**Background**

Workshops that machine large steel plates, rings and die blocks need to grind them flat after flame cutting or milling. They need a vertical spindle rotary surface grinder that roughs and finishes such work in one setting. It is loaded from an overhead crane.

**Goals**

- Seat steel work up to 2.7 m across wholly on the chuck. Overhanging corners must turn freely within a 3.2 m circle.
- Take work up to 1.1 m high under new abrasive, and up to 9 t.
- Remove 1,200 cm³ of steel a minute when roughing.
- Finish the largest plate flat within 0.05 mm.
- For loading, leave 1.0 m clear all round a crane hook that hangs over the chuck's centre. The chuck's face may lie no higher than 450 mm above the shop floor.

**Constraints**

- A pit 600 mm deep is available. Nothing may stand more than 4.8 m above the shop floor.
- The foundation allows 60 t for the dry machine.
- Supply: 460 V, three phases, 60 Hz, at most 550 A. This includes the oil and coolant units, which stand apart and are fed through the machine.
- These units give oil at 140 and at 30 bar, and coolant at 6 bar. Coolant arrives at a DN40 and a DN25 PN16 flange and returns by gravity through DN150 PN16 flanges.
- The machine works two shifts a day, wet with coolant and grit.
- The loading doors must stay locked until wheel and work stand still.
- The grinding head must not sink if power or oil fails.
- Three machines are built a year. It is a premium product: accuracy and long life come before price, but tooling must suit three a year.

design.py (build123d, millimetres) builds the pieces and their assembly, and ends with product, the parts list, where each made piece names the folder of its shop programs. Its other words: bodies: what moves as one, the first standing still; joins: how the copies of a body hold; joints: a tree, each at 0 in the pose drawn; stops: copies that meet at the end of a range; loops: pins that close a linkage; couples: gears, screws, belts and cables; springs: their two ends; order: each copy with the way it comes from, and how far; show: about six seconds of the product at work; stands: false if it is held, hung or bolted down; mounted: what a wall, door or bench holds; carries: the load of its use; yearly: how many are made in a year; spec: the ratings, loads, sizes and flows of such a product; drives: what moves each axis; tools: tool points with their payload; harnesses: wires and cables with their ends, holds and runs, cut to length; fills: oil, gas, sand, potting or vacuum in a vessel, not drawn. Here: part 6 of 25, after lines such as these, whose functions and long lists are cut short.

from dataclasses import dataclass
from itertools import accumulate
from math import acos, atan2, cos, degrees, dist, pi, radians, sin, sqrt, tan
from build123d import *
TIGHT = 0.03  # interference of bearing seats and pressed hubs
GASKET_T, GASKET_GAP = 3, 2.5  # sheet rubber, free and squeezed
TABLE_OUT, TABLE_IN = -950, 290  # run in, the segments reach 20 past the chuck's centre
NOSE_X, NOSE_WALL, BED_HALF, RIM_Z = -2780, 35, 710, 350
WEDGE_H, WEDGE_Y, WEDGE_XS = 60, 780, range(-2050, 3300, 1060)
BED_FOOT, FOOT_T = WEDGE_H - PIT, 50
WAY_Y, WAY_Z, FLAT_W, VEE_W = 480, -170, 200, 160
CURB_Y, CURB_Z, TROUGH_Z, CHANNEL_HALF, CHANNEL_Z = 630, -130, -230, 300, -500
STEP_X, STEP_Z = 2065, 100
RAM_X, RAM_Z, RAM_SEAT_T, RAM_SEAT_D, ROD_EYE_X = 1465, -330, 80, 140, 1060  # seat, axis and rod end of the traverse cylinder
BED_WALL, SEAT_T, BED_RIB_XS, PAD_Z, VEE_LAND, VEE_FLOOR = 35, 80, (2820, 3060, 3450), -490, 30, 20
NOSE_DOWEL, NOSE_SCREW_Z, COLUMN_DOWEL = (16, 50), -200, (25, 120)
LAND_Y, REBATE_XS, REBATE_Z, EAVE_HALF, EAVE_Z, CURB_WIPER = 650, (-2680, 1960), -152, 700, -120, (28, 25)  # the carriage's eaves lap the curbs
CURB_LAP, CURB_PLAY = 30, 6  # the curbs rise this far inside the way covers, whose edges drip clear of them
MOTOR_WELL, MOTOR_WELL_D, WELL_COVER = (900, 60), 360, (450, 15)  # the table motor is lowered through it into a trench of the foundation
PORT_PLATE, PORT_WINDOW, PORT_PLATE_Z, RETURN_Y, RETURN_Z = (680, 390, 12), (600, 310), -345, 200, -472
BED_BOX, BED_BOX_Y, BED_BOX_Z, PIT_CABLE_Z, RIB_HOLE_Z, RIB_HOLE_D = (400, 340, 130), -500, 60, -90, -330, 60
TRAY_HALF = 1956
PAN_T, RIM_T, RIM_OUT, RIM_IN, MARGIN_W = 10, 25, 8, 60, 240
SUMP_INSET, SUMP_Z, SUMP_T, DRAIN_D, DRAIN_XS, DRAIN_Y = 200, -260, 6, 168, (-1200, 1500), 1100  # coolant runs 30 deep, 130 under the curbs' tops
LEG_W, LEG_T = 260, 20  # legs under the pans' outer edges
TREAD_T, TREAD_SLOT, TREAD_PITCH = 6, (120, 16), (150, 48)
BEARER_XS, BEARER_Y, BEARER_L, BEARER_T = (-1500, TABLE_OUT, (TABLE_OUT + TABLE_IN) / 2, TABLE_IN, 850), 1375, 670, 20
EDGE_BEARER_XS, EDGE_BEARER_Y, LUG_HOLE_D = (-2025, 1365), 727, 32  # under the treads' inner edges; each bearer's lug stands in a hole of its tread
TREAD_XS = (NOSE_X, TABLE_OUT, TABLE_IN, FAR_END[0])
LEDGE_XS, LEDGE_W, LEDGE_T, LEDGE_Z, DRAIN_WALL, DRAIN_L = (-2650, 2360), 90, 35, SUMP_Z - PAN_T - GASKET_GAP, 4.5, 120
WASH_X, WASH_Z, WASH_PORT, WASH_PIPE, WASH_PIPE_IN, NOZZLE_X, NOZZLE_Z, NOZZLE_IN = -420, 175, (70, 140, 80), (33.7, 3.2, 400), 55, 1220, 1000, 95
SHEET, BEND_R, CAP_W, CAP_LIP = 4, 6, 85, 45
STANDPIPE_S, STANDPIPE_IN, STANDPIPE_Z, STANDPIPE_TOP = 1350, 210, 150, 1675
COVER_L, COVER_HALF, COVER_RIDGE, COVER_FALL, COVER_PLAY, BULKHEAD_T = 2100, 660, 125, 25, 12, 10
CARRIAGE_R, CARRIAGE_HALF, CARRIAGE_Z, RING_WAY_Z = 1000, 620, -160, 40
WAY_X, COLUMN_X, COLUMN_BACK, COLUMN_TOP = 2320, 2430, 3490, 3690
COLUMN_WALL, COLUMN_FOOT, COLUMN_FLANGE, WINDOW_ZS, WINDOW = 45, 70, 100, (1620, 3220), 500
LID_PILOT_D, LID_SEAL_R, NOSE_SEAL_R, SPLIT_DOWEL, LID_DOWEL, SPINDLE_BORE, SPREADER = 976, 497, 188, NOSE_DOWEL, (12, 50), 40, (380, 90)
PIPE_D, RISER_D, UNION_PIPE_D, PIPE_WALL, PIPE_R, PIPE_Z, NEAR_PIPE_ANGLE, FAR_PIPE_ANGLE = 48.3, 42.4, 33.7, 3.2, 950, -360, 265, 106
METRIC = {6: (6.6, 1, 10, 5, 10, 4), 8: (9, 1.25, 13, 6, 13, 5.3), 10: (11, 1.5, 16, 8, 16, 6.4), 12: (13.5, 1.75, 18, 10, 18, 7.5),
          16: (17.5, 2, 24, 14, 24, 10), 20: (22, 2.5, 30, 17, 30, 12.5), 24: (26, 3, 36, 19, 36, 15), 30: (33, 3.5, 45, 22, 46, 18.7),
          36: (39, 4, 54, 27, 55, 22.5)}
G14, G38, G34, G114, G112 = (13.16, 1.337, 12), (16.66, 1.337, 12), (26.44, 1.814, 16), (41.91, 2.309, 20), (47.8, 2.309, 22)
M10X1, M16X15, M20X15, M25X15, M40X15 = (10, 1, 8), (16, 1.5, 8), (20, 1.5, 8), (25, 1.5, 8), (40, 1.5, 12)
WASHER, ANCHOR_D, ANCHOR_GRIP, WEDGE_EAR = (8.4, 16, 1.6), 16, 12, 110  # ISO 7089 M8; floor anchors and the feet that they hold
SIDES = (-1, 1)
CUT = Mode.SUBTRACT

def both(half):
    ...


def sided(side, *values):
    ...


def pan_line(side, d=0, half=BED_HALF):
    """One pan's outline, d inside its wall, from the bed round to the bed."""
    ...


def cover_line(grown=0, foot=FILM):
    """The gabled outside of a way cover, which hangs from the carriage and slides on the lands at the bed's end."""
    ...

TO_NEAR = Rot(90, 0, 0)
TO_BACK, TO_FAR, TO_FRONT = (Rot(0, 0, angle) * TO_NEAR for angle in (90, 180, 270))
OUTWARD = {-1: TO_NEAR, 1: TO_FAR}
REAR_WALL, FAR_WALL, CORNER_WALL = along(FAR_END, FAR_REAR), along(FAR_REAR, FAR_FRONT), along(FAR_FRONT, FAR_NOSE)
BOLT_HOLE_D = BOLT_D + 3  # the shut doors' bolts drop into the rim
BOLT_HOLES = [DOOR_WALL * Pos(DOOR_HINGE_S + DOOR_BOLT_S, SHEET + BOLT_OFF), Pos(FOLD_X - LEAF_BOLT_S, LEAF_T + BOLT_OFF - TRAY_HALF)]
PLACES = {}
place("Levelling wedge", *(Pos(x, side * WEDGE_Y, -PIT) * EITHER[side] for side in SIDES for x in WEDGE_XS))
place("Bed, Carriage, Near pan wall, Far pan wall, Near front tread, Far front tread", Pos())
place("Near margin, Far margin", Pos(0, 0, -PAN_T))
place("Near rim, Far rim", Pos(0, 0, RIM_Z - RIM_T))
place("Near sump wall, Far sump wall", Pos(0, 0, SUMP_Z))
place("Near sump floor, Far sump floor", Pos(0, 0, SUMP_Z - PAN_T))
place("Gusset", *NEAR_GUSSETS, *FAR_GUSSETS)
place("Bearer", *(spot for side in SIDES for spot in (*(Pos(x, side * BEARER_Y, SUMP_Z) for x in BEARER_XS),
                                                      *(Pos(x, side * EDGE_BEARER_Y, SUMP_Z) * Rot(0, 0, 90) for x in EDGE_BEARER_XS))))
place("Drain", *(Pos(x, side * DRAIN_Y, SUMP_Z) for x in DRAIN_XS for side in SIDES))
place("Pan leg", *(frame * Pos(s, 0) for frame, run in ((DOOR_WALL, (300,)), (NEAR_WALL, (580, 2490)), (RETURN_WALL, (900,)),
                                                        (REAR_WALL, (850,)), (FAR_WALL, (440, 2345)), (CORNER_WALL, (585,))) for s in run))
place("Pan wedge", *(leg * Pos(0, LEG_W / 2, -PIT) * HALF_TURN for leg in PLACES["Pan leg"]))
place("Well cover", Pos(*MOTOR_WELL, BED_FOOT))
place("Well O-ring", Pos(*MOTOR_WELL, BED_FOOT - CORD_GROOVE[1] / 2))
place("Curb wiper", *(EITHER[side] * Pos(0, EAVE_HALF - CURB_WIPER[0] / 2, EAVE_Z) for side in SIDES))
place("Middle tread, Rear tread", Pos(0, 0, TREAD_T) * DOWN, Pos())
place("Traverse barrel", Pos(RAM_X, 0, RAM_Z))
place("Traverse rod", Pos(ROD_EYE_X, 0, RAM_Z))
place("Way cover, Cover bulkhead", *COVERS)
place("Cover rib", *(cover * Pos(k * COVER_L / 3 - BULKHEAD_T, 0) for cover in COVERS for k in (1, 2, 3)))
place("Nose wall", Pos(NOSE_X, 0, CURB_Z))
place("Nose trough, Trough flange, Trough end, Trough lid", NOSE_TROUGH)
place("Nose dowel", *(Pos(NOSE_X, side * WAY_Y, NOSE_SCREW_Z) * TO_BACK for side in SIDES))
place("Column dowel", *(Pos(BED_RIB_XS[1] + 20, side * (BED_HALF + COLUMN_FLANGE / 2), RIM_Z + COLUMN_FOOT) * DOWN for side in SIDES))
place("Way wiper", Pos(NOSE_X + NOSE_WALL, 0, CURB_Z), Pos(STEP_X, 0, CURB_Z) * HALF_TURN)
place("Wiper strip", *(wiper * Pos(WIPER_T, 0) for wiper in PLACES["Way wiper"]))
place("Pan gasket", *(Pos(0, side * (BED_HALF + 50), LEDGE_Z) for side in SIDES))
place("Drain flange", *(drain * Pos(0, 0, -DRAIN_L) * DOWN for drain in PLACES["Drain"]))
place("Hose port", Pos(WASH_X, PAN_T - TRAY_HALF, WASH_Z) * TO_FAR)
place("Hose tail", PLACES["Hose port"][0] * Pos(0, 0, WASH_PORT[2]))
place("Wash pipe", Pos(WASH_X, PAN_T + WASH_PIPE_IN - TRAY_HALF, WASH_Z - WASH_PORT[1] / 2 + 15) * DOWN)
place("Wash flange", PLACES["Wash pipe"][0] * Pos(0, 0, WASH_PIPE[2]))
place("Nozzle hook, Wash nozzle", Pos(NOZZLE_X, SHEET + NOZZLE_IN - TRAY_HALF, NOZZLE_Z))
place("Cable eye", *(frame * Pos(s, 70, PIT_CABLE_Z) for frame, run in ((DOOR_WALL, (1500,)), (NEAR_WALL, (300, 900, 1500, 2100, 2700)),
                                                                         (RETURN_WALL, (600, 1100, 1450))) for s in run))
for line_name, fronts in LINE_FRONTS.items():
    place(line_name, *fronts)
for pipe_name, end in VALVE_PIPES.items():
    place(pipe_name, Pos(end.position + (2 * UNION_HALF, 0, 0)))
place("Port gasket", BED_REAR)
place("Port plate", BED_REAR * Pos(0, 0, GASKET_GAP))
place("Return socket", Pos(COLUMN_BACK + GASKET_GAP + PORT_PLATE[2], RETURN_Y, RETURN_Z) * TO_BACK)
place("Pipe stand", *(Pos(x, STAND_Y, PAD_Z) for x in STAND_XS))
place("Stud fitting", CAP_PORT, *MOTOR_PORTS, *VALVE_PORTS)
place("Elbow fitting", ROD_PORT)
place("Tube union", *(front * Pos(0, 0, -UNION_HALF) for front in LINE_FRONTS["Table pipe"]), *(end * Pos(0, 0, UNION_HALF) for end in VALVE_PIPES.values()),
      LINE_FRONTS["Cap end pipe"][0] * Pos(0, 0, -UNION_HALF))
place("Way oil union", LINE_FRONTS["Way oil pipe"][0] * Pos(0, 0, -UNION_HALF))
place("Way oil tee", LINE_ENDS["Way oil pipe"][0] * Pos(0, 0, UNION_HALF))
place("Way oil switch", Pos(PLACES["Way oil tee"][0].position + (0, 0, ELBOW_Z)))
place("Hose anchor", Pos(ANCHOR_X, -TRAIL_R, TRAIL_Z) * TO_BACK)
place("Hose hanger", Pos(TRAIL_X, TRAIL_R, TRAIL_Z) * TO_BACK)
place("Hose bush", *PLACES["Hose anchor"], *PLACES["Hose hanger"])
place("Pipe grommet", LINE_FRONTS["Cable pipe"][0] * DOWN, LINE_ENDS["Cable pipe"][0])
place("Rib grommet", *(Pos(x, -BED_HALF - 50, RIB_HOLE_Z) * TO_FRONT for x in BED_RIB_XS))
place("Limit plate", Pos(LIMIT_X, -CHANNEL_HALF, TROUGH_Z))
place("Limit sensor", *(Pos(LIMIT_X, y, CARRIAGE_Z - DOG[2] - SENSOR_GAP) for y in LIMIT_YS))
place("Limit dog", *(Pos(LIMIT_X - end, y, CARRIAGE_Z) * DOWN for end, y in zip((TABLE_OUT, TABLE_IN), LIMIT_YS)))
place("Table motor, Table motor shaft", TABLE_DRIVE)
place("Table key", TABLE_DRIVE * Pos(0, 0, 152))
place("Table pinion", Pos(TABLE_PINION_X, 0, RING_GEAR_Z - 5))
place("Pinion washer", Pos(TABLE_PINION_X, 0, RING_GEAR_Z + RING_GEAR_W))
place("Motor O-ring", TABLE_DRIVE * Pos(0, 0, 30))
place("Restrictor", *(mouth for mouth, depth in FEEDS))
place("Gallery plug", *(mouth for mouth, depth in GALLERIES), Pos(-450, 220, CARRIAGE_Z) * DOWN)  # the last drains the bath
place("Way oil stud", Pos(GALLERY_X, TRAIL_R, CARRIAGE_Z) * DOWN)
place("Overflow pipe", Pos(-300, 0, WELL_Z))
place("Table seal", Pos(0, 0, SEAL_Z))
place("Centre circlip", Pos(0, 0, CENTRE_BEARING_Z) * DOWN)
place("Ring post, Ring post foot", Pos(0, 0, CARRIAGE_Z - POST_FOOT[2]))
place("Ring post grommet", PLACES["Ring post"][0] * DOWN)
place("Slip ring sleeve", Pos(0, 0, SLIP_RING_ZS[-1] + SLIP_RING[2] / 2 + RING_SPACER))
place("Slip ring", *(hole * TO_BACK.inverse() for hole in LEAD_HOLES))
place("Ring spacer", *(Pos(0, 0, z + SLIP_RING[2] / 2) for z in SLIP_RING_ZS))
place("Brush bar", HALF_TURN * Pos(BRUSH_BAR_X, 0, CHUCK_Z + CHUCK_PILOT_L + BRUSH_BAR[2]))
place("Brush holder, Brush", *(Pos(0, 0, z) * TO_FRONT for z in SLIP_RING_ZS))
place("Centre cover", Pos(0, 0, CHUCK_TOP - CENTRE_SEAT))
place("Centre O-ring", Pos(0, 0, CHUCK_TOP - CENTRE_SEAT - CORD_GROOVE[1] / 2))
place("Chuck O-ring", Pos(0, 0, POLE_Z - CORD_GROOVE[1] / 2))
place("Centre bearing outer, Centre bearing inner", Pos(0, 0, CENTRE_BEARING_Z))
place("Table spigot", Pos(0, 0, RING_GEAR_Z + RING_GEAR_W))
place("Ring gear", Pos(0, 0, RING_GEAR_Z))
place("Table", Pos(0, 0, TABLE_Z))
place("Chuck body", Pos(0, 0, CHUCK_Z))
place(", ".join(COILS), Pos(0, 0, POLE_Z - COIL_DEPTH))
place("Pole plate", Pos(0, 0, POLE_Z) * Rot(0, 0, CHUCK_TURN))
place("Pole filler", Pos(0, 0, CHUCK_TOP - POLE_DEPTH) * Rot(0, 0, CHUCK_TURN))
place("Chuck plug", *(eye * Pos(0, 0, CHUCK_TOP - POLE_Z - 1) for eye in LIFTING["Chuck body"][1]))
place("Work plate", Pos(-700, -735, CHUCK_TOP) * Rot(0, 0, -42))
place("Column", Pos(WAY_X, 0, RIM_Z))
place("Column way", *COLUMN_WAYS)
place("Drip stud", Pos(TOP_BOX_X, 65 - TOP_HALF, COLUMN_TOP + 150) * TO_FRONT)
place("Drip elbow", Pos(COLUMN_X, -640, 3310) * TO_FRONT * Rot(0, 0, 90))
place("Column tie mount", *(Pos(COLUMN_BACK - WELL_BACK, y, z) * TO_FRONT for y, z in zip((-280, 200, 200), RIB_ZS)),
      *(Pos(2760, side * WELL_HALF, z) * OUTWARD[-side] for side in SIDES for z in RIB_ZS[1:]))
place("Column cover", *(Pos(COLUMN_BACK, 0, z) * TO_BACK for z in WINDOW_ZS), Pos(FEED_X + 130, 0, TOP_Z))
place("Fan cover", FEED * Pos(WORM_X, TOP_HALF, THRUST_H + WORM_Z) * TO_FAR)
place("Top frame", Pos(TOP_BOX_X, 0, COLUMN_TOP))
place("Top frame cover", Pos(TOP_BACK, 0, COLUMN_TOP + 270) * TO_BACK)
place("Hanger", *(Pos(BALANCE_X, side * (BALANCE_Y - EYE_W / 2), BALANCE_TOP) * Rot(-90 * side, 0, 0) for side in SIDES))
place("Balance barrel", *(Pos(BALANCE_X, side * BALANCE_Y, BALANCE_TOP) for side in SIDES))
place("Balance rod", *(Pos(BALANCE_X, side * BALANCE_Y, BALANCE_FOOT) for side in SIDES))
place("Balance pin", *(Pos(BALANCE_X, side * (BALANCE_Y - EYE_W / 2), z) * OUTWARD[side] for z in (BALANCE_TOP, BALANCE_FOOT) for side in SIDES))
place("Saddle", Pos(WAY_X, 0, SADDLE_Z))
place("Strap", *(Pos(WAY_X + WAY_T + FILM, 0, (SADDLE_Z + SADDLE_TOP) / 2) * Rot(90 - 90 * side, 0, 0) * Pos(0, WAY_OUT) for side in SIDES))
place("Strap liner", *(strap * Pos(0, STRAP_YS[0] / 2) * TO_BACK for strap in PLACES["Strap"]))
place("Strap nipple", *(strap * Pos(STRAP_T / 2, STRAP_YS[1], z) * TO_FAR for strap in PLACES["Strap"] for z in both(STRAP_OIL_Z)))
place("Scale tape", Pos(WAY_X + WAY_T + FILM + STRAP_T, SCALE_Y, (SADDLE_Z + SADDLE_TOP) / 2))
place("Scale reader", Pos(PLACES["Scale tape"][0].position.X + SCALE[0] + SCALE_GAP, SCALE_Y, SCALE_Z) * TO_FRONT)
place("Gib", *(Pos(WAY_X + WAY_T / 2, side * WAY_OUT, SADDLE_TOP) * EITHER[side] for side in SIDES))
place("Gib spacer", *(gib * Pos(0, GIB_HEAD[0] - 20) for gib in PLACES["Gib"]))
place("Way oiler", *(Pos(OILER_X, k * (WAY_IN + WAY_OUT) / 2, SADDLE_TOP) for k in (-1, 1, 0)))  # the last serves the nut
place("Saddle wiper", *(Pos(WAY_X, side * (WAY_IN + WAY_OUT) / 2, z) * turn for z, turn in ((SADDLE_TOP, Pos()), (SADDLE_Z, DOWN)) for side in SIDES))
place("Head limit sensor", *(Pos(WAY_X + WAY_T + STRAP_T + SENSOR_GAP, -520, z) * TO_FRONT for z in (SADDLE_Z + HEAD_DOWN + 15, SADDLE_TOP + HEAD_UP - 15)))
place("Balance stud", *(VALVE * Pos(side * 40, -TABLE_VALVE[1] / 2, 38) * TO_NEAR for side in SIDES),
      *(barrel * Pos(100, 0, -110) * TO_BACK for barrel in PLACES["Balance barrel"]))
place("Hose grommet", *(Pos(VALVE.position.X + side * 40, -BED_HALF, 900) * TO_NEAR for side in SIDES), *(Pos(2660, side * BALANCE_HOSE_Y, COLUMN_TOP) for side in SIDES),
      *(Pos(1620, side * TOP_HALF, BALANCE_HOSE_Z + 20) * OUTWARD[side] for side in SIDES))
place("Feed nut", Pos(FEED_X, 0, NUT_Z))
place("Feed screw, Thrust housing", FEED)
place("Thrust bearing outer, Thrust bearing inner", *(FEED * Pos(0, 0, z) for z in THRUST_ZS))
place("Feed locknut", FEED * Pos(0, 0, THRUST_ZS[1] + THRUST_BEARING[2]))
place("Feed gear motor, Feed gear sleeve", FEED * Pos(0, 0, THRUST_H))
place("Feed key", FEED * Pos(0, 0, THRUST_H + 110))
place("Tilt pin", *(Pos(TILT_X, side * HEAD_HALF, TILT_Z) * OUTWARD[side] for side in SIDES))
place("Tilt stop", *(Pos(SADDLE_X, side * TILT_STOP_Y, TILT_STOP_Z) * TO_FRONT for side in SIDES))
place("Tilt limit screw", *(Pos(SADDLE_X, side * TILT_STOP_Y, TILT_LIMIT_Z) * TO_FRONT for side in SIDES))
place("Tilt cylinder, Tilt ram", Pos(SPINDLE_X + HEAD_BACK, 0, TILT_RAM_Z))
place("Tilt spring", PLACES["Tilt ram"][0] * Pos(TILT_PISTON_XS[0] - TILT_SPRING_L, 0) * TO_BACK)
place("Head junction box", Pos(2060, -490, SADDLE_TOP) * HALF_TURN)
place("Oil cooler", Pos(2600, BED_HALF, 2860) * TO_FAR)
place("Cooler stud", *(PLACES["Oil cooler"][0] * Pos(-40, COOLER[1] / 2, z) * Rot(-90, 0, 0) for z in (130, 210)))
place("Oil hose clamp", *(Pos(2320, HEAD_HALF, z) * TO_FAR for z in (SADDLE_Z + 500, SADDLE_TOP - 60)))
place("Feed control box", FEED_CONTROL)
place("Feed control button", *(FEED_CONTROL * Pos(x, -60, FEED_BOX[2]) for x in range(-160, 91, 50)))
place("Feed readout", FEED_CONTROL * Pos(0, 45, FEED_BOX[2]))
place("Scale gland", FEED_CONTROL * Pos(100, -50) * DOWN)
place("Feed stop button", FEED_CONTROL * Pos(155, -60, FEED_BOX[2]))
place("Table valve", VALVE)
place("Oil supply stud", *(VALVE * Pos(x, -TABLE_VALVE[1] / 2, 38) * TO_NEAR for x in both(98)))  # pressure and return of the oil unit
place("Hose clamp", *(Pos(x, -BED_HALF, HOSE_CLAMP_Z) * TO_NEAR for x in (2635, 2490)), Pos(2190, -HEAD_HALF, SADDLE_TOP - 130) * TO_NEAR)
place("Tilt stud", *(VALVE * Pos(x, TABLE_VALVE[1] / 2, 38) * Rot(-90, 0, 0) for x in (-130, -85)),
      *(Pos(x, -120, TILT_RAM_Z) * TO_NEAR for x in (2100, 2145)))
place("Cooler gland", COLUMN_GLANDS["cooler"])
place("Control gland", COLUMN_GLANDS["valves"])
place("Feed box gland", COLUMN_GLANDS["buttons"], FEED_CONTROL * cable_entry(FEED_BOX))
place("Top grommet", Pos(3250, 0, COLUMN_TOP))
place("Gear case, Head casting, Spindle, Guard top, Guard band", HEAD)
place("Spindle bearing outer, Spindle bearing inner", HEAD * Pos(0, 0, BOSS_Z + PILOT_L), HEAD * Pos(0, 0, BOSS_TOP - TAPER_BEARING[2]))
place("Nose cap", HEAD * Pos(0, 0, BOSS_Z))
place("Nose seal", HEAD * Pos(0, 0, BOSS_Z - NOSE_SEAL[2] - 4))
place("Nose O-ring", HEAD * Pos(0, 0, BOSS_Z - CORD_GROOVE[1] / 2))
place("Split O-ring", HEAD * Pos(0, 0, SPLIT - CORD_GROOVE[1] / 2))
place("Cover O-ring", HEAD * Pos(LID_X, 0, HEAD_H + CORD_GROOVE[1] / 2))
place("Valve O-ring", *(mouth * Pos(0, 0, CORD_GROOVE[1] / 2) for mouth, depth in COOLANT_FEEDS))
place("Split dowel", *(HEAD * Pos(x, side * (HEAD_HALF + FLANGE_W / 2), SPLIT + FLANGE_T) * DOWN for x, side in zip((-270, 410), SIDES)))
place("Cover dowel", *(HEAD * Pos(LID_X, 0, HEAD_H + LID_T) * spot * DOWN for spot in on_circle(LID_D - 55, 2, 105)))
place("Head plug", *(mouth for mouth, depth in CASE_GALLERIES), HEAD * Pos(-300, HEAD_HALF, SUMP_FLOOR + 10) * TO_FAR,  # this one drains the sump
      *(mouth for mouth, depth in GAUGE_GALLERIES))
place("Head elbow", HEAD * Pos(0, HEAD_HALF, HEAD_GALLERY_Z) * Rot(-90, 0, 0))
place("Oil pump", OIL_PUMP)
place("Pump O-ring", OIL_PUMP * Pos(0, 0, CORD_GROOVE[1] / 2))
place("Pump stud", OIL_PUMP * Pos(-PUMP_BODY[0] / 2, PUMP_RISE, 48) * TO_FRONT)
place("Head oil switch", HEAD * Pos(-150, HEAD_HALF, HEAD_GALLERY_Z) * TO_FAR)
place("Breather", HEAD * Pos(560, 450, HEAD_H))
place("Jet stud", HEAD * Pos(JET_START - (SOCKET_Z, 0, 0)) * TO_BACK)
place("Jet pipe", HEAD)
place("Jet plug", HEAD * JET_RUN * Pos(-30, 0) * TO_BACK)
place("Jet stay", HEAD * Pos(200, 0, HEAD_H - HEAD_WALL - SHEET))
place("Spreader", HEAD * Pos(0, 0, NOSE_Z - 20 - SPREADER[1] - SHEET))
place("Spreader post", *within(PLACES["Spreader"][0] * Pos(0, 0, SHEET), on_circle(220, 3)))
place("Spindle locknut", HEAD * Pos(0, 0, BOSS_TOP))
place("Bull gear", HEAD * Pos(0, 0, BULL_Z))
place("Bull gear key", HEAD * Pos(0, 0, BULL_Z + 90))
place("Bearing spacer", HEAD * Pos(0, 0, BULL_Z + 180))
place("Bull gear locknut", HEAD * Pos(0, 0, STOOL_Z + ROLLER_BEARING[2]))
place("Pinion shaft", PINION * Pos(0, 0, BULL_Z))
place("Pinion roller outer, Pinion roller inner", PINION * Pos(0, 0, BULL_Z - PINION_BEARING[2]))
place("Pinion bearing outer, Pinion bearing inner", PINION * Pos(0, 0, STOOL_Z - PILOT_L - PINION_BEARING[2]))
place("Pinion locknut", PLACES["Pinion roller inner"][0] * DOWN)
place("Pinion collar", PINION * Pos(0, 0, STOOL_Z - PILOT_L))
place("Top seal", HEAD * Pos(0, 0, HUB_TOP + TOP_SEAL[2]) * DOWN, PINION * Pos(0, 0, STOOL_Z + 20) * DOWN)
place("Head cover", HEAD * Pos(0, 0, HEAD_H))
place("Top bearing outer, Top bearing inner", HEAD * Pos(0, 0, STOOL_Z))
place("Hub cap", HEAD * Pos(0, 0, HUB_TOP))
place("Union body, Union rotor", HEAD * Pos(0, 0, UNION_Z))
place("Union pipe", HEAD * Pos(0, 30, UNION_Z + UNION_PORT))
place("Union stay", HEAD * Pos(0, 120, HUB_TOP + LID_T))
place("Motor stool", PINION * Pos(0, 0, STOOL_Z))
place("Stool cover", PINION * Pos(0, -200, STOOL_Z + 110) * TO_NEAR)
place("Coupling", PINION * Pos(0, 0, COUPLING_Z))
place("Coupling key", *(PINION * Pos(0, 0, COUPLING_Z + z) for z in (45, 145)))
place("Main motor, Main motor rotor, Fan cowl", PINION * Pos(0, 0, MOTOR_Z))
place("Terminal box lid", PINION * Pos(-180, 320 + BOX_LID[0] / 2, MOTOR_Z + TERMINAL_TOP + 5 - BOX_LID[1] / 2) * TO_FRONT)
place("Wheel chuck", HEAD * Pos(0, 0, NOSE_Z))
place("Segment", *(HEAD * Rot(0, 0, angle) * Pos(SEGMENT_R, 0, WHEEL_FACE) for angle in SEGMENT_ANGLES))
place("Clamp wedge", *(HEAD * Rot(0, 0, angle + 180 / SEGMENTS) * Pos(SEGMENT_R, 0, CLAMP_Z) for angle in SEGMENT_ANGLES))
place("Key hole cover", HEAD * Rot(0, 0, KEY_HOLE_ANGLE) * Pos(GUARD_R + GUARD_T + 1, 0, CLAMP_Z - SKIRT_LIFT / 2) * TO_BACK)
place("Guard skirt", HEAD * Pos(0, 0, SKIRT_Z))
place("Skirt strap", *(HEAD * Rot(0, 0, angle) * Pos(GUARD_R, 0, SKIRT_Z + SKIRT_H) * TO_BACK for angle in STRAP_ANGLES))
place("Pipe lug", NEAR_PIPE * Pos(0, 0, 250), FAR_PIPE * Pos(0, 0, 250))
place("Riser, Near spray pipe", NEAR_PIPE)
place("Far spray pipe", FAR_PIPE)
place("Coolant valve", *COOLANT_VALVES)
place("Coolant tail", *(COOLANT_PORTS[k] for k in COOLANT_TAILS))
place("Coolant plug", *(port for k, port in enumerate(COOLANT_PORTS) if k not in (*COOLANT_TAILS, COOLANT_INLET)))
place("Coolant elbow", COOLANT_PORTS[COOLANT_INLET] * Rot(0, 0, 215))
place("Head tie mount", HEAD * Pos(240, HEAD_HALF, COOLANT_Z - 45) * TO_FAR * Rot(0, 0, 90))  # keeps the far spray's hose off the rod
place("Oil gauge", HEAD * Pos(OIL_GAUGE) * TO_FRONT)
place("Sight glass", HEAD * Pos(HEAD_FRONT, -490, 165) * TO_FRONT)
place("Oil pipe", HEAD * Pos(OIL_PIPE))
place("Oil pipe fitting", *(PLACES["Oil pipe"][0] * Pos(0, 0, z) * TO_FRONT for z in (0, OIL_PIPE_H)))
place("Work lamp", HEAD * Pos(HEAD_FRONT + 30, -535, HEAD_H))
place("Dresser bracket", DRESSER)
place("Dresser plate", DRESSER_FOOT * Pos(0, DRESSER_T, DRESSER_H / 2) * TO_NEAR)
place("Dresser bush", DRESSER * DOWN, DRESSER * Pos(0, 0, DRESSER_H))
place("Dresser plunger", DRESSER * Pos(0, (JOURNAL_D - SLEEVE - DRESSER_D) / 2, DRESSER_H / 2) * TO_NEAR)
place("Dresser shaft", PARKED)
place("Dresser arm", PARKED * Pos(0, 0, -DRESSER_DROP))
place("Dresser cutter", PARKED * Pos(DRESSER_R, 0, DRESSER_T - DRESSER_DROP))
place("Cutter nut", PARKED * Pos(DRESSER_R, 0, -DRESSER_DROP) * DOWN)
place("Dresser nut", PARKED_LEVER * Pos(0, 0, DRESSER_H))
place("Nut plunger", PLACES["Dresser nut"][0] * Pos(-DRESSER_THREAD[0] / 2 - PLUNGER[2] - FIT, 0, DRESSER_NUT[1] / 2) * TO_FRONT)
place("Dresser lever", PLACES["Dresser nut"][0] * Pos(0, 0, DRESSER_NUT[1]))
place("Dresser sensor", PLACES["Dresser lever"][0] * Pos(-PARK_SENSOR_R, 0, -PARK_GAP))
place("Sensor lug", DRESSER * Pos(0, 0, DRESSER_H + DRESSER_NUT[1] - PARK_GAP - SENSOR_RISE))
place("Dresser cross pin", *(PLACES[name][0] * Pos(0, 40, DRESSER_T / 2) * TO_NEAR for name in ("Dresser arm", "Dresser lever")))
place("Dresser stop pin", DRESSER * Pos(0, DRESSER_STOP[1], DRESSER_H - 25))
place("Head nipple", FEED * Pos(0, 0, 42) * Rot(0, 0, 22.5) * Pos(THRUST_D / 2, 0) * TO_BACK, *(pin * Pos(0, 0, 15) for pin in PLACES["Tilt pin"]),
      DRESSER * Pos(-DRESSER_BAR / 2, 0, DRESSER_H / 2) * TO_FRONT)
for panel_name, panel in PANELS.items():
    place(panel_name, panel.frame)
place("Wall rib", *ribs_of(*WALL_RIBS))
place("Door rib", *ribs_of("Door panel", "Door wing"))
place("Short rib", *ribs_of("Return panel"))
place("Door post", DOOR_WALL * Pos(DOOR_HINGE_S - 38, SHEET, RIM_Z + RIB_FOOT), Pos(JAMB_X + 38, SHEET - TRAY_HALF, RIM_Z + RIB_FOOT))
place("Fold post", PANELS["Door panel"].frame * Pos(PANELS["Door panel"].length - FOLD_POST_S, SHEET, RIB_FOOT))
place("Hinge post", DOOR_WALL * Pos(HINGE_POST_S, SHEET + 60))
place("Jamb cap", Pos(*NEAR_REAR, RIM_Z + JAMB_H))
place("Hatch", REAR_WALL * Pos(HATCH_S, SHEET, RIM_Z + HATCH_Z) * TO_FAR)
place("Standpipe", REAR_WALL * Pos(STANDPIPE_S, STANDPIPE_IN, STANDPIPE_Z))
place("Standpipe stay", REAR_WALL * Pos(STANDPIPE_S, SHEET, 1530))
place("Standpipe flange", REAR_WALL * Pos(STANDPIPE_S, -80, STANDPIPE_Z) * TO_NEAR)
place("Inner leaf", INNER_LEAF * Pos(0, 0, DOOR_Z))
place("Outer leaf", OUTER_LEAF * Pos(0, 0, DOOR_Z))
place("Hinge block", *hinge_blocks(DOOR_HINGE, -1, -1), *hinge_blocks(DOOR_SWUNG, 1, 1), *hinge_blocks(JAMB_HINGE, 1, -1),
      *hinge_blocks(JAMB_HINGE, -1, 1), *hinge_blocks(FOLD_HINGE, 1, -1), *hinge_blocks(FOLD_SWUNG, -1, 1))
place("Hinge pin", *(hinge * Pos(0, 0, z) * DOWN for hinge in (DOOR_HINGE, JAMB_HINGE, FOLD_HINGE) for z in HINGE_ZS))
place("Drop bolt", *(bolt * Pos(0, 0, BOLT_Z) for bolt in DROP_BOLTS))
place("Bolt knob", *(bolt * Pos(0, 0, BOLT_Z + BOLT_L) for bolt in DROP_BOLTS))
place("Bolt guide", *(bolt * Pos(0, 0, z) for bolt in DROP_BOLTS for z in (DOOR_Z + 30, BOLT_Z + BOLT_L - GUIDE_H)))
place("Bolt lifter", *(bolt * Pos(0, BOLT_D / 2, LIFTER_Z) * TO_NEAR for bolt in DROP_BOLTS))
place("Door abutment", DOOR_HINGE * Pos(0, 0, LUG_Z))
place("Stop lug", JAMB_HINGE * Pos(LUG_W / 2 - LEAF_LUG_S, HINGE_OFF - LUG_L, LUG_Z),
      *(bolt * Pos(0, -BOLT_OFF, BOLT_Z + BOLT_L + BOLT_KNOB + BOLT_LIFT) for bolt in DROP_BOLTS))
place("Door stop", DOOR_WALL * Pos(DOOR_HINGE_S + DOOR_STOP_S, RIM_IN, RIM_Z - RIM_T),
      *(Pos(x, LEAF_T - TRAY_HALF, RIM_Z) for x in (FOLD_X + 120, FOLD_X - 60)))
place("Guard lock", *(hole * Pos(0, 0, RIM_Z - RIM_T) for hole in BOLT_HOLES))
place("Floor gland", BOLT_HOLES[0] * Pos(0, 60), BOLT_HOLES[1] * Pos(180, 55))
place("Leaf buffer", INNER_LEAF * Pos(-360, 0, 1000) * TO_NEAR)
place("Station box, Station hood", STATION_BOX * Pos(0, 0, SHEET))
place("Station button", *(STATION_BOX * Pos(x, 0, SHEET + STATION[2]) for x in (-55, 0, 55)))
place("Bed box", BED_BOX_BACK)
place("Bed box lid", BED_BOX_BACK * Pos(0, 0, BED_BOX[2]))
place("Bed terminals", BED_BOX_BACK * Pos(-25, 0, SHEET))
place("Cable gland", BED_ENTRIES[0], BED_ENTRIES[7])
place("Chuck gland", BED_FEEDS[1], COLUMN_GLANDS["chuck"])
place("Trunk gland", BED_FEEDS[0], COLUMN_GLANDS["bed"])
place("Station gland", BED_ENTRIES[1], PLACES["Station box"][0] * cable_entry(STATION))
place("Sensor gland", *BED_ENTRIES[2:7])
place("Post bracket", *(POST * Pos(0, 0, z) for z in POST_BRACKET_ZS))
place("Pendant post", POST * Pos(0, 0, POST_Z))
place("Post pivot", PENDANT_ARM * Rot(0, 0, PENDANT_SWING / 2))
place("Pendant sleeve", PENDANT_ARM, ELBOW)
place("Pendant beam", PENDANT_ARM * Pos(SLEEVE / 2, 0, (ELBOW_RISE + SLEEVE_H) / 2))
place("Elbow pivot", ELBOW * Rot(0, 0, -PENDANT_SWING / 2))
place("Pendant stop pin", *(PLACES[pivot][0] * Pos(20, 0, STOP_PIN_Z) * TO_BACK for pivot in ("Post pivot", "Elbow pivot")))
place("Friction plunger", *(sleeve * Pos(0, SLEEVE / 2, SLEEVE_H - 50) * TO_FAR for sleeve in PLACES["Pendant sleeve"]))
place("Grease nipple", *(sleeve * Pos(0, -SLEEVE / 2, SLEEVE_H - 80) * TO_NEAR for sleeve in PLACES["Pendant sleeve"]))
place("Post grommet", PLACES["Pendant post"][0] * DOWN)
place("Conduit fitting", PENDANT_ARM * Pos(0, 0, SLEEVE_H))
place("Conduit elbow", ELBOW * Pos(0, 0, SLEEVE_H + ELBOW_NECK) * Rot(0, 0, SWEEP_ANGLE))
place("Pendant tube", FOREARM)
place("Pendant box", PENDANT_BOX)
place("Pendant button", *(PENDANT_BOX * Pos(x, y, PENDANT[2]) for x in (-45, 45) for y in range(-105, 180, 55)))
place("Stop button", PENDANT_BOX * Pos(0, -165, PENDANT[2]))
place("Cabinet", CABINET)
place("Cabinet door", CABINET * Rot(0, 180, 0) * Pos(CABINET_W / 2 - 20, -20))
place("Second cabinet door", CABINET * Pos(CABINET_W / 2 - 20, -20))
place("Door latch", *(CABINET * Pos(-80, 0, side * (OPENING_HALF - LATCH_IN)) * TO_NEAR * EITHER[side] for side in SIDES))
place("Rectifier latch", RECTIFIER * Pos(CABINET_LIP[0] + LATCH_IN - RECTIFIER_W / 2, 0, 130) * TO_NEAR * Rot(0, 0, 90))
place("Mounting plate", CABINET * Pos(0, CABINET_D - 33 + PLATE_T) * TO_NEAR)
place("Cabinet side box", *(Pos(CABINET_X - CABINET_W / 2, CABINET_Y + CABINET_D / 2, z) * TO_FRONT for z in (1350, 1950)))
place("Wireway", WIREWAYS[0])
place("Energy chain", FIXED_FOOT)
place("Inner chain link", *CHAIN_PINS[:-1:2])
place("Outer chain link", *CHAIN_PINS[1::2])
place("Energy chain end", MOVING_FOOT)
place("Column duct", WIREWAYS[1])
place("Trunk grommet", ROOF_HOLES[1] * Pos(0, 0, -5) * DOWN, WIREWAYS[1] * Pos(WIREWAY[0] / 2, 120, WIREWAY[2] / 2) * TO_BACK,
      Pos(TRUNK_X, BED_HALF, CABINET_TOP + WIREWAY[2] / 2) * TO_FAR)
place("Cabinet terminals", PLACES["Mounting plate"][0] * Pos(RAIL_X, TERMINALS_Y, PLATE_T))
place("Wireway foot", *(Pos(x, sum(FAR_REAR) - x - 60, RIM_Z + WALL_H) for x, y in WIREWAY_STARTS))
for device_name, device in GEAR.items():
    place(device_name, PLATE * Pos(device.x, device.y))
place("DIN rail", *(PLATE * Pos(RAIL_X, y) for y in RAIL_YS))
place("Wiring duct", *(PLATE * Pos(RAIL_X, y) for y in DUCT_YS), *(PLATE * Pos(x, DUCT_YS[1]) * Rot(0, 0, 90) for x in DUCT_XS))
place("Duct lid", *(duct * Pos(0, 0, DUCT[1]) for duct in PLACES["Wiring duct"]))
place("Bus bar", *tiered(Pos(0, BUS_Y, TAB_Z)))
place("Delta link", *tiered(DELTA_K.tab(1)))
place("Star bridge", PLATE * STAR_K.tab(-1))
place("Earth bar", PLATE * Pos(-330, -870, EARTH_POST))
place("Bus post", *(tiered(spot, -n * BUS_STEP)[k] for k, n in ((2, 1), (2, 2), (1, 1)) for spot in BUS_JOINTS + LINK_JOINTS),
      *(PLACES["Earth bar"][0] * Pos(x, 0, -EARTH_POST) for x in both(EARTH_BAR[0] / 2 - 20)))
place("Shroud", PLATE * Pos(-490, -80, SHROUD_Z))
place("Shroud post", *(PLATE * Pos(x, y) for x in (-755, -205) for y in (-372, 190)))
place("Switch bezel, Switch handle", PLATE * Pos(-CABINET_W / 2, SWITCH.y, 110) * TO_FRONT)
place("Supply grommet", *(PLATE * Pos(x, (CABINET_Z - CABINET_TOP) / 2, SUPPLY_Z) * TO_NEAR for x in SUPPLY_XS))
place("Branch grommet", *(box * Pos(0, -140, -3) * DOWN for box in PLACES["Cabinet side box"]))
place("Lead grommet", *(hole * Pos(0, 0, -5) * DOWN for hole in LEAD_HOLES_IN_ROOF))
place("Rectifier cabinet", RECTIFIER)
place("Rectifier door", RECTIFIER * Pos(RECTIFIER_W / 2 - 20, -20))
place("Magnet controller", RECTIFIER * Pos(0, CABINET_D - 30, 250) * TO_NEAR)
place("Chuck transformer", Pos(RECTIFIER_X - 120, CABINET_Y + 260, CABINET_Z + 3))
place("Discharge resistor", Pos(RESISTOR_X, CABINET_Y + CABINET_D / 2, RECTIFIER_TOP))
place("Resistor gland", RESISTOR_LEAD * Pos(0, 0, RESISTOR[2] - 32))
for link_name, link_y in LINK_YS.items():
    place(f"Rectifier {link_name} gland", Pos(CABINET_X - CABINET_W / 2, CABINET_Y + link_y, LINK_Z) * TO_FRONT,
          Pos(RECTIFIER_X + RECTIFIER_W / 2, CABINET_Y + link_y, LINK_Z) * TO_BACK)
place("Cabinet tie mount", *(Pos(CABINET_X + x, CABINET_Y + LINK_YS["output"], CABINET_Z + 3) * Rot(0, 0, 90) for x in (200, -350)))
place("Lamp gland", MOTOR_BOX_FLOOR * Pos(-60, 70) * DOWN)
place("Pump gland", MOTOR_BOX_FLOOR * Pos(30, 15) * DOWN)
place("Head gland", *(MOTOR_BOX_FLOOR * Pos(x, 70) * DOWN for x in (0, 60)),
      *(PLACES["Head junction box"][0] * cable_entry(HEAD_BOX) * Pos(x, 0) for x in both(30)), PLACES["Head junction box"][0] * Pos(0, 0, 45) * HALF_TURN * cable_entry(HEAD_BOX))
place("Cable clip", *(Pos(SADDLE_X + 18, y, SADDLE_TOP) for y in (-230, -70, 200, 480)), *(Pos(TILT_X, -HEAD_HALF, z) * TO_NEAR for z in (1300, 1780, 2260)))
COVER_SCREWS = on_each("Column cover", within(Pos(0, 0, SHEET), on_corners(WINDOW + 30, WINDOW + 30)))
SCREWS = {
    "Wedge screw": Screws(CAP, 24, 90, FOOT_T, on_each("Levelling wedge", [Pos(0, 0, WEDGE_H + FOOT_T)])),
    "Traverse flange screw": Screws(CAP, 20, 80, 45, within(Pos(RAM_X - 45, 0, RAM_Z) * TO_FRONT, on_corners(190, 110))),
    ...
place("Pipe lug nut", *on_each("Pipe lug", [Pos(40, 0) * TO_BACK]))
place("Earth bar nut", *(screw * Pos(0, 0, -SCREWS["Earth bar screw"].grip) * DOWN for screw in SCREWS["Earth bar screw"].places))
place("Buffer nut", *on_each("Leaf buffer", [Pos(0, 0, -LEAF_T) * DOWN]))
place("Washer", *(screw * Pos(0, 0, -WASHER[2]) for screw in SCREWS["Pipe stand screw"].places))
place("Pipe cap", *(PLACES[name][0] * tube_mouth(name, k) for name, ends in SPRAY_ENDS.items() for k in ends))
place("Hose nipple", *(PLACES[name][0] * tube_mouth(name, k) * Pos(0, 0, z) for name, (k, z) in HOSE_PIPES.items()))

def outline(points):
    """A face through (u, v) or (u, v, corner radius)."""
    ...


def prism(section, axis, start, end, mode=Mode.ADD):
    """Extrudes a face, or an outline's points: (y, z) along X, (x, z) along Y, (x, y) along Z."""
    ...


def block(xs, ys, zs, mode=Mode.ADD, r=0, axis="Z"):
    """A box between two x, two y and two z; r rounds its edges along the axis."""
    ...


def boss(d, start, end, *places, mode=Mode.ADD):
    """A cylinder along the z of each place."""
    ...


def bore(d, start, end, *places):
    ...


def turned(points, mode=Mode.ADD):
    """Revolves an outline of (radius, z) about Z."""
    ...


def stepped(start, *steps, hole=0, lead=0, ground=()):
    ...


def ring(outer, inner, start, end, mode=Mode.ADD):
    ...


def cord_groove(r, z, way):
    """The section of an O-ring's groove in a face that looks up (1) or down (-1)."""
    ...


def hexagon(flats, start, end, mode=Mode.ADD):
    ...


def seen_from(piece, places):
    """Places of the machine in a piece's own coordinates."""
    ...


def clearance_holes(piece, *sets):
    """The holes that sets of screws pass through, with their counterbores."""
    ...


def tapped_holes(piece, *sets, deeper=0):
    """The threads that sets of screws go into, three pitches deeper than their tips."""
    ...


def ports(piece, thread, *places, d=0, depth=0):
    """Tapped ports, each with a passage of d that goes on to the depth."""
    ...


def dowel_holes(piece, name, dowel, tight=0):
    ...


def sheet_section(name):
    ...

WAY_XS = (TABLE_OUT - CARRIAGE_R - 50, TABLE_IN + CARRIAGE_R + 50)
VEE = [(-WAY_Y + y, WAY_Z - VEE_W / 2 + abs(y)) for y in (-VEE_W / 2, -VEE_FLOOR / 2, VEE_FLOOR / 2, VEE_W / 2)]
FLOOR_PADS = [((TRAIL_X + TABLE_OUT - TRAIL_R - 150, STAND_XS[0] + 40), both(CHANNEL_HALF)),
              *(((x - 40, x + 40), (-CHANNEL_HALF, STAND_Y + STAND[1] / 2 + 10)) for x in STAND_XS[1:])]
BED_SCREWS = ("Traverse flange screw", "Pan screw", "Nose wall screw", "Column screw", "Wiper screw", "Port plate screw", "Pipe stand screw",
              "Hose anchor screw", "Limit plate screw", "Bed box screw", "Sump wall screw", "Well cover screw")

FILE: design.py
def bed_casting():
    inside, roof, seat = NOSE_X + NOSE_WALL, TROUGH_Z - 45, (RIM_Z - SEAT_T, RIM_Z)
    prism([(inside, CURB_Z), (inside, roof), (-2200, BED_FOOT), (COLUMN_BACK, BED_FOOT), (COLUMN_BACK, RIM_Z), (COLUMN_X, RIM_Z), (COLUMN_X, STEP_Z, 20),
           (STEP_X, STEP_Z), (STEP_X, CURB_Z)], "Y", *both(BED_HALF))
    block((inside + 55, STEP_X), both(CURB_Y), (TROUGH_Z, CURB_Z), CUT, r=30)
    # Ways
    block(WAY_XS, (WAY_Y - FLAT_W / 2, WAY_Y + FLAT_W / 2), (TROUGH_Z, WAY_Z))
    block(WAY_XS, (-WAY_Y - VEE_W / 2 - VEE_LAND, -WAY_Y + VEE_W / 2 + VEE_LAND), (TROUGH_Z, WAY_Z))
    # Channel for the table motor, the traverse cylinder and their lines; the way oil runs back along it
    block((-2145, RAM_X), both(CHANNEL_HALF), (CHANNEL_Z, TROUGH_Z), CUT, r=40)
    block((RAM_X + RAM_SEAT_T, COLUMN_X + 200), both(CHANNEL_HALF), (CHANNEL_Z, CURB_Z), CUT, r=40)
    block((STEP_X + 40, COLUMN_X + 200), both(CHANNEL_HALF), (WAY_Z, STEP_Z - BED_WALL), CUT, r=40)
    block((COLUMN_X + 40, COLUMN_BACK - 40), both(CHANNEL_HALF), (CHANNEL_Z, RIM_Z), CUT, r=40)
    block((COLUMN_BACK - 90, COLUMN_BACK), both(PORT_WINDOW[0] / 2), (CHANNEL_Z, CHANNEL_Z + PORT_WINDOW[1]), CUT, r=20, axis="X")
    bore(RAM_SEAT_D, 0, RAM_SEAT_T, Pos(RAM_X, 0, RAM_Z) * TO_BACK)
    for xs, ys in FLOOR_PADS:
        block(xs, ys, (CHANNEL_Z, PAD_Z))
    # The column's seat
    block((COLUMN_X - COLUMN_FLANGE, COLUMN_X), both(BED_HALF), seat)
    block((COLUMN_BACK, COLUMN_BACK + COLUMN_FLANGE), both(BED_HALF), seat)
    block((NOSE_X, -2185), both(BED_HALF - BED_WALL), (BED_FOOT, roof), CUT, r=30)
    for side in SIDES:
        block((2630, COLUMN_BACK + COLUMN_FLANGE), sided(side, BED_HALF, BED_HALF + COLUMN_FLANGE), seat)
        block(LEDGE_XS, sided(side, BED_HALF, BED_HALF + LEDGE_W), (LEDGE_Z - LEDGE_T, LEDGE_Z))
        block((RAM_X - 40, RAM_X + RAM_SEAT_T + 40), sided(side, 125, CHANNEL_HALF), (CHANNEL_Z, RAM_Z - 30), CUT, r=20, axis="X")
        # Cells between the ribs, open below
        cells = [(x, x + 570, roof) for x in range(-2150, 2000, 600)] + [(STEP_X + 40, COLUMN_X, STEP_Z - BED_WALL)]
        for x0, x1, top in cells + [(x, x + 480, RIM_Z - 60) for x in (COLUMN_X + 35, COLUMN_X + 545)]:
            block((x0, x1), sided(side, CHANNEL_HALF + 30, BED_HALF - BED_WALL), (BED_FOOT, top), CUT, r=30)
        for x in BED_RIB_XS:
            block((x, x + 40), sided(side, BED_HALF, BED_HALF + COLUMN_FLANGE), (BED_FOOT, seat[0]))
        for x in WEDGE_XS:
            block((x - 110, x + 110), sided(side, BED_HALF - BED_WALL, WEDGE_Y + 70), (BED_FOOT, BED_FOOT + FOOT_T), r=25)
        bore(90, BED_HALF - BED_WALL, BED_HALF, *(Pos(x, 0, -390) * OUTWARD[side] for x in (-1300, 2700)))  # for lifting hooks
    bore(MOTOR_WELL_D, BED_FOOT, CHANNEL_Z, Pos(*MOTOR_WELL))
    # Tunnel for the rear way cover
    prism([(y, CURB_Z + z) for y, z in cover_line(COVER_PLAY, -COVER_PLAY)], "X", STEP_X, STEP_X + 40, CUT)
    block((STEP_X + 40, COLUMN_BACK - 40), both(BED_HALF - BED_WALL), (CURB_Z - COVER_PLAY, CURB_Z + COVER_RIDGE + 20), CUT)
    # The curb runs round the oil trough's front and sides, and on through the tunnel's mouth
    curb = [(STEP_X + 40, CURB_Y), (inside + 55, CURB_Y, 30)], [(inside + 35, LAND_Y), (STEP_X + 40, LAND_Y)]
    inner, outer = ([(x, -y, *r) for x, y, *r in half[::-1]] for half in curb)
    prism(curb[0] + inner + outer + curb[1], "Z", CURB_Z - COVER_PLAY, CURB_Z + CURB_LAP)


def make_bed():
    """Ribbed casting with a flat and a vee way, an oil trough and the column's seat."""
    with BuildPart() as bed:
        bed_casting()
        prism(VEE, "X", *WAY_XS, CUT)
        for side in SIDES:
            block(REBATE_XS, sided(side, LAND_Y, LAND_Y + 160), (REBATE_Z, CURB_Z), CUT, r=50)
        bore(RIB_HOLE_D, BED_RIB_XS[0] - COLUMN_BACK, 0, PLACES["Rib grommet"][0])  # for the pit's cables
        dowel_holes("Bed", "Nose dowel", NOSE_DOWEL, TIGHT)
        dowel_holes("Bed", "Column dowel", COLUMN_DOWEL, TIGHT)
        clearance_holes("Bed", "Wedge screw")
        tapped_holes("Bed", *BED_SCREWS)
    return bed.part


def nose_wall_casting():
    top, foot = RIM_Z - CURB_Z, TROUGH_Z - 45 - CURB_Z
    prism([(0, foot), (NOSE_WALL, foot), (NOSE_WALL, top - 70, 15), (RIM_IN, top - 45, 8), (RIM_IN, top), (0, top)], "Y", *both(BED_HALF))
    prism([(*corner, 8) for corner in cover_line(COVER_PLAY, -COVER_PLAY)], "X", 0, NOSE_WALL, CUT)


def make_nose_wall():
    """Closes the tray between the two pans; the front way cover passes through it, and so does the sling that lifts it."""
    with BuildPart() as wall:
        nose_wall_casting()
        dowel_holes("Nose wall", "Nose dowel", NOSE_DOWEL)
        clearance_holes("Nose wall", "Nose wall screw")
        tapped_holes("Nose wall", "Wall screw", "Wiper screw")
    return wall.part


def anchors(*places):
    """Washer, nut and stud of the floor anchors that come with a unit, as they stand above its feet"""
    with BuildPart(mode=Mode.PRIVATE) as anchor:
        stepped(0, (30, 3), (ANCHOR_D, 26))
        hexagon(METRIC[ANCHOR_D][4], 3, 18)
    with Locations(*places):
        add(anchor.part)


def make_levelling_wedge():
    with BuildPart() as wedge:
        block(both(75), both(125), (0, WEDGE_H), r=10)
        boss(30, 125, 150, Pos(0, 0, WEDGE_H / 2) * TO_FAR)
        block((0, WEDGE_EAR + 30), (55, 125), (0, ANCHOR_GRIP), r=10)
        anchors((WEDGE_EAR, 90, ANCHOR_GRIP))
        tapped_holes("Levelling wedge", "Wedge screw")
    return wedge.part


def make_near_pan_wall():
    with BuildPart() as wall:
        prism(sheet_section("Near pan wall"), "Z", 0, RIM_Z - RIM_T)
        tapped_holes("Near pan wall", "Station screw")
        clearance_holes("Near pan wall", "Post screw", "Hose port screw")
    return wall.part


def make_far_pan_wall():
    with BuildPart() as wall:
        prism(sheet_section("Far pan wall"), "Z", 0, RIM_Z - RIM_T)
        bore(PIPE_D + 0.4, 0, PAN_T, REAR_WALL * Pos(STANDPIPE_S, 0, STANDPIPE_Z) * TO_FAR)
    return wall.part


def make_near_rim():
    with BuildPart() as rim:
        prism(pan_line(-1, -RIM_OUT) + pan_line(-1, RIM_IN)[::-1], "Z", 0, RIM_T)
        tapped_holes("Near rim", "Wall screw", "Guard lock screw")
        bore(BOLT_HOLE_D, 0, RIM_T, *BOLT_HOLES)
    return rim.part


def make_far_rim():
    with BuildPart() as rim:
        prism(pan_line(1, -RIM_OUT) + pan_line(1, RIM_IN)[::-1], "Z", 0, RIM_T)
        tapped_holes("Far rim", "Wall screw")
    return rim.part


def margin(side):
    """The solid border of the tray's floor."""
    with BuildPart() as plate:
        prism(pan_line(side) + pan_line(side, MARGIN_W)[::-1], "Z", 0, PAN_T)
        if side < 0:
            bore(WASH_PIPE[0] + 0.4, 0, WASH_PIPE[2], *seen_from("Near margin", PLACES["Wash pipe"]))
            ports("Near margin", M16X15, *PLACES["Floor gland"])
    return plate.part


def make_near_margin():
    return margin(-1)


def make_far_margin():
    return margin(1)


def make_sump_wall(name):
    with BuildPart() as wall:
        prism(sheet_section(name), "Z", 0, -SUMP_Z - PAN_T)
        clearance_holes(name, "Sump wall screw")
    return wall.part


def sump_floor(side, name):
    with BuildPart() as floor:
        prism(pan_line(side, SUMP_INSET - 10), "Z", 0, PAN_T)
        block(LEDGE_XS, sided(side, BED_HALF, BED_HALF + LEDGE_W), (0, PAN_T))
        bore(DRAIN_D + 0.4, 0, PAN_T, *(Pos(x, side * DRAIN_Y) for x in DRAIN_XS))
        clearance_holes(name, "Pan screw")
    return floor.part


def make_near_sump_floor():
    return sump_floor(-1, "Near sump floor")


def make_far_sump_floor():
    return sump_floor(1, "Far sump floor")


def make_gusset():
    with BuildPart() as gusset:
        prism([(0, 20), (20, 0), (120, 0), (45, RIM_Z - RIM_T), (0, RIM_Z - RIM_T)], "X", *both(PAN_T / 2))
    return gusset.part


def make_pan_gasket():
    with BuildPart() as gasket:
        block(LEDGE_XS, both(40), (0, GASKET_T))
        bore(METRIC[16][0], -PAN_T - GASKET_T, 0, *seen_from("Pan gasket", SCREWS["Pan screw"].places))
    return gasket.part


def make_cable_eye():
    """Hangs under the margin; a tie through its slot holds the pit's cables to its lower edge"""
    top = -PAN_T - PIT_CABLE_Z
    with BuildPart() as eye:
        prism([(-25, top), (-25, 0, 8), (25, 0, 8), (25, top)], "Y", *both(SHEET / 2))
        block(both(14), both(SHEET), (7, 19), CUT, r=4, axis="Y")
    return eye.part


WASH_SOCKET, WASH_BORES = Pos(0, -WASH_PORT[1] / 2, WASH_PIPE_IN) * TO_NEAR, ((WASH_PIPE[0] + 0.3, 15), (22, 80))


def make_hose_port():
    """Coolant comes up from the pit, and leaves to the wash-down hose."""
    width, height, depth = WASH_PORT
    with BuildPart() as port:
        block(both(width / 2), both(height / 2), (0, depth))
        for d, reach in WASH_BORES:
            bore(d, -reach, 0, WASH_SOCKET)
        ports("Hose port", G34, *PLACES["Hose tail"], d=20, depth=depth - WASH_PIPE_IN)
        tapped_holes("Hose port", "Hose port screw")
    return port.part


def make_nozzle_hook():
    with BuildPart() as hook:
        prism([(-40, -NOZZLE_IN), (40, -NOZZLE_IN), (40, 40, 12), (-40, 40, 12)], "Z", -SUMP_T, 0)
        bore(46, -SUMP_T, 0)
        block(both(20), (0, 40), (-SUMP_T, 0), CUT)
    return hook.part


def make_wash_nozzle():
    with BuildPart() as nozzle:
        turned([(12, -70), (22, -70), (22, 0), (29, 0), (29, 70), (18, 80), (9, 220), (5, 220), (12, 80)])
        block((25, 37), both(10), (25, 140), r=6, axis="X")  # lever
    return nozzle.part


def make_bearer():
    """Carries a tread plate, locates it by a lug, and lets the coolant pass below"""
    end, foot, top, lug = BEARER_L / 2, BEARER_L / 2 - 80, -SUMP_Z, BEARER_T / 2
    half = [(foot, 130, 30), (foot, 0), (end, 0), (end, top), (lug, top), (lug, top + TREAD_T)]
    with BuildPart() as bearer:
        prism(half + [(-y, *rest) for y, *rest in half[::-1]], "X", *both(lug))
    return bearer.part


def make_drain():
    with BuildPart() as drain:
        ring(DRAIN_D, DRAIN_D - 2 * DRAIN_WALL, -DRAIN_L, 0)  # 6 in pipe
    return drain.part


def make_pan_leg():
    """Welded under margin and sump floor, it stands on a levelling wedge; the pit's cables pass through its window"""
    floor, edge = SUMP_Z - PAN_T, SUMP_INSET - 20
    with BuildPart() as leg:
        prism([(0, -PAN_T), (0, BED_FOOT), (LEG_W, BED_FOOT), (LEG_W, floor), (edge, floor, 8), (edge, -PAN_T)], "X", *both(LEG_T / 2))
        block(both(LEG_T), (25, edge - 25), (-230, -40), CUT, r=25, axis="X")
    return leg.part


WELL_COVER_SECTION = [(0, -WELL_COVER[1]), (WELL_COVER[0] / 2, -WELL_COVER[1]), (WELL_COVER[0] / 2, 0), (0, 0)]


def make_well_cover():
    with BuildPart() as cover:
        turned(WELL_COVER_SECTION)
        turned(cord_groove(NOSE_SEAL_R, 0, 1), CUT)
        clearance_holes("Well cover", "Well cover screw")
    return cover.part


def make_curb_wiper():
    """Hangs under the carriage's eave; its lip runs on the outside of the curb"""
    width, height = CURB_WIPER
    lip = LAND_Y - EAVE_HALF + width / 2
    with BuildPart() as wiper:
        prism([(width / 2, 0), (-width / 2, 0), (-width / 2, 4 - height), (lip, 9 - height), (lip, 5 - height), (-width / 2, -height), (width / 2, -height)],
              "X", *both(CARRIAGE_R))
        clearance_holes("Curb wiper", "Curb wiper screw")
    return wiper.part


def tread(side, start, end):
    """A slotted floor plate between two x, cut back round the carriage's path."""
    sweep_l, sweep_x = TABLE_IN - TABLE_OUT, (TABLE_IN + TABLE_OUT) / 2
    with BuildSketch() as plan:
        add(outline(pan_line(side, SUMP_INSET, BED_HALF + 5)))
        with Locations(((start + end) / 2, 0)):
            Rectangle(end - start - 2, 2 * TRAY_HALF, mode=Mode.INTERSECT)
        with Locations((sweep_x, 0)):
            SlotCenterToCenter(sweep_l, 2 * CARRIAGE_R + 40, mode=CUT)
        blank = plan.face()
        grid = [(x, side * y) for x in range(start + 85, end, TREAD_PITCH[0]) for y in range(BED_HALF + 45, TRAY_HALF - MARGIN_W, TREAD_PITCH[1])]
        lugs = [(bearer.position.X, bearer.position.Y) for bearer in PLACES["Bearer"]]
        with Locations([(x, y) for x, y in grid if all(blank.is_inside((x + i * 78, y + j * 26, 0)) for i in SIDES for j in SIDES)
                        and all(abs(x - u) > 90 or abs(y - v) > 38 for u, v in lugs)]):
            Rectangle(*TREAD_SLOT, mode=CUT)
        with Locations(lugs):
            Circle(LUG_HOLE_D / 2, mode=CUT)
    with BuildPart() as plate:
        prism(plan.sketch, "Z", 0, TREAD_T)
    return plate.part


def make_near_front_tread():
    return tread(-1, *TREAD_XS[:2])


def make_far_front_tread():
    return tread(1, *TREAD_XS[:2])


def make_middle_tread():
    return tread(1, *TREAD_XS[1:3])


def make_rear_tread():
    return tread(1, *TREAD_XS[2:])


def make_way_cover():
    with BuildPart() as cover:
        prism(sheet_section("Way cover"), "X", BULKHEAD_T, COVER_L)
    return cover.part
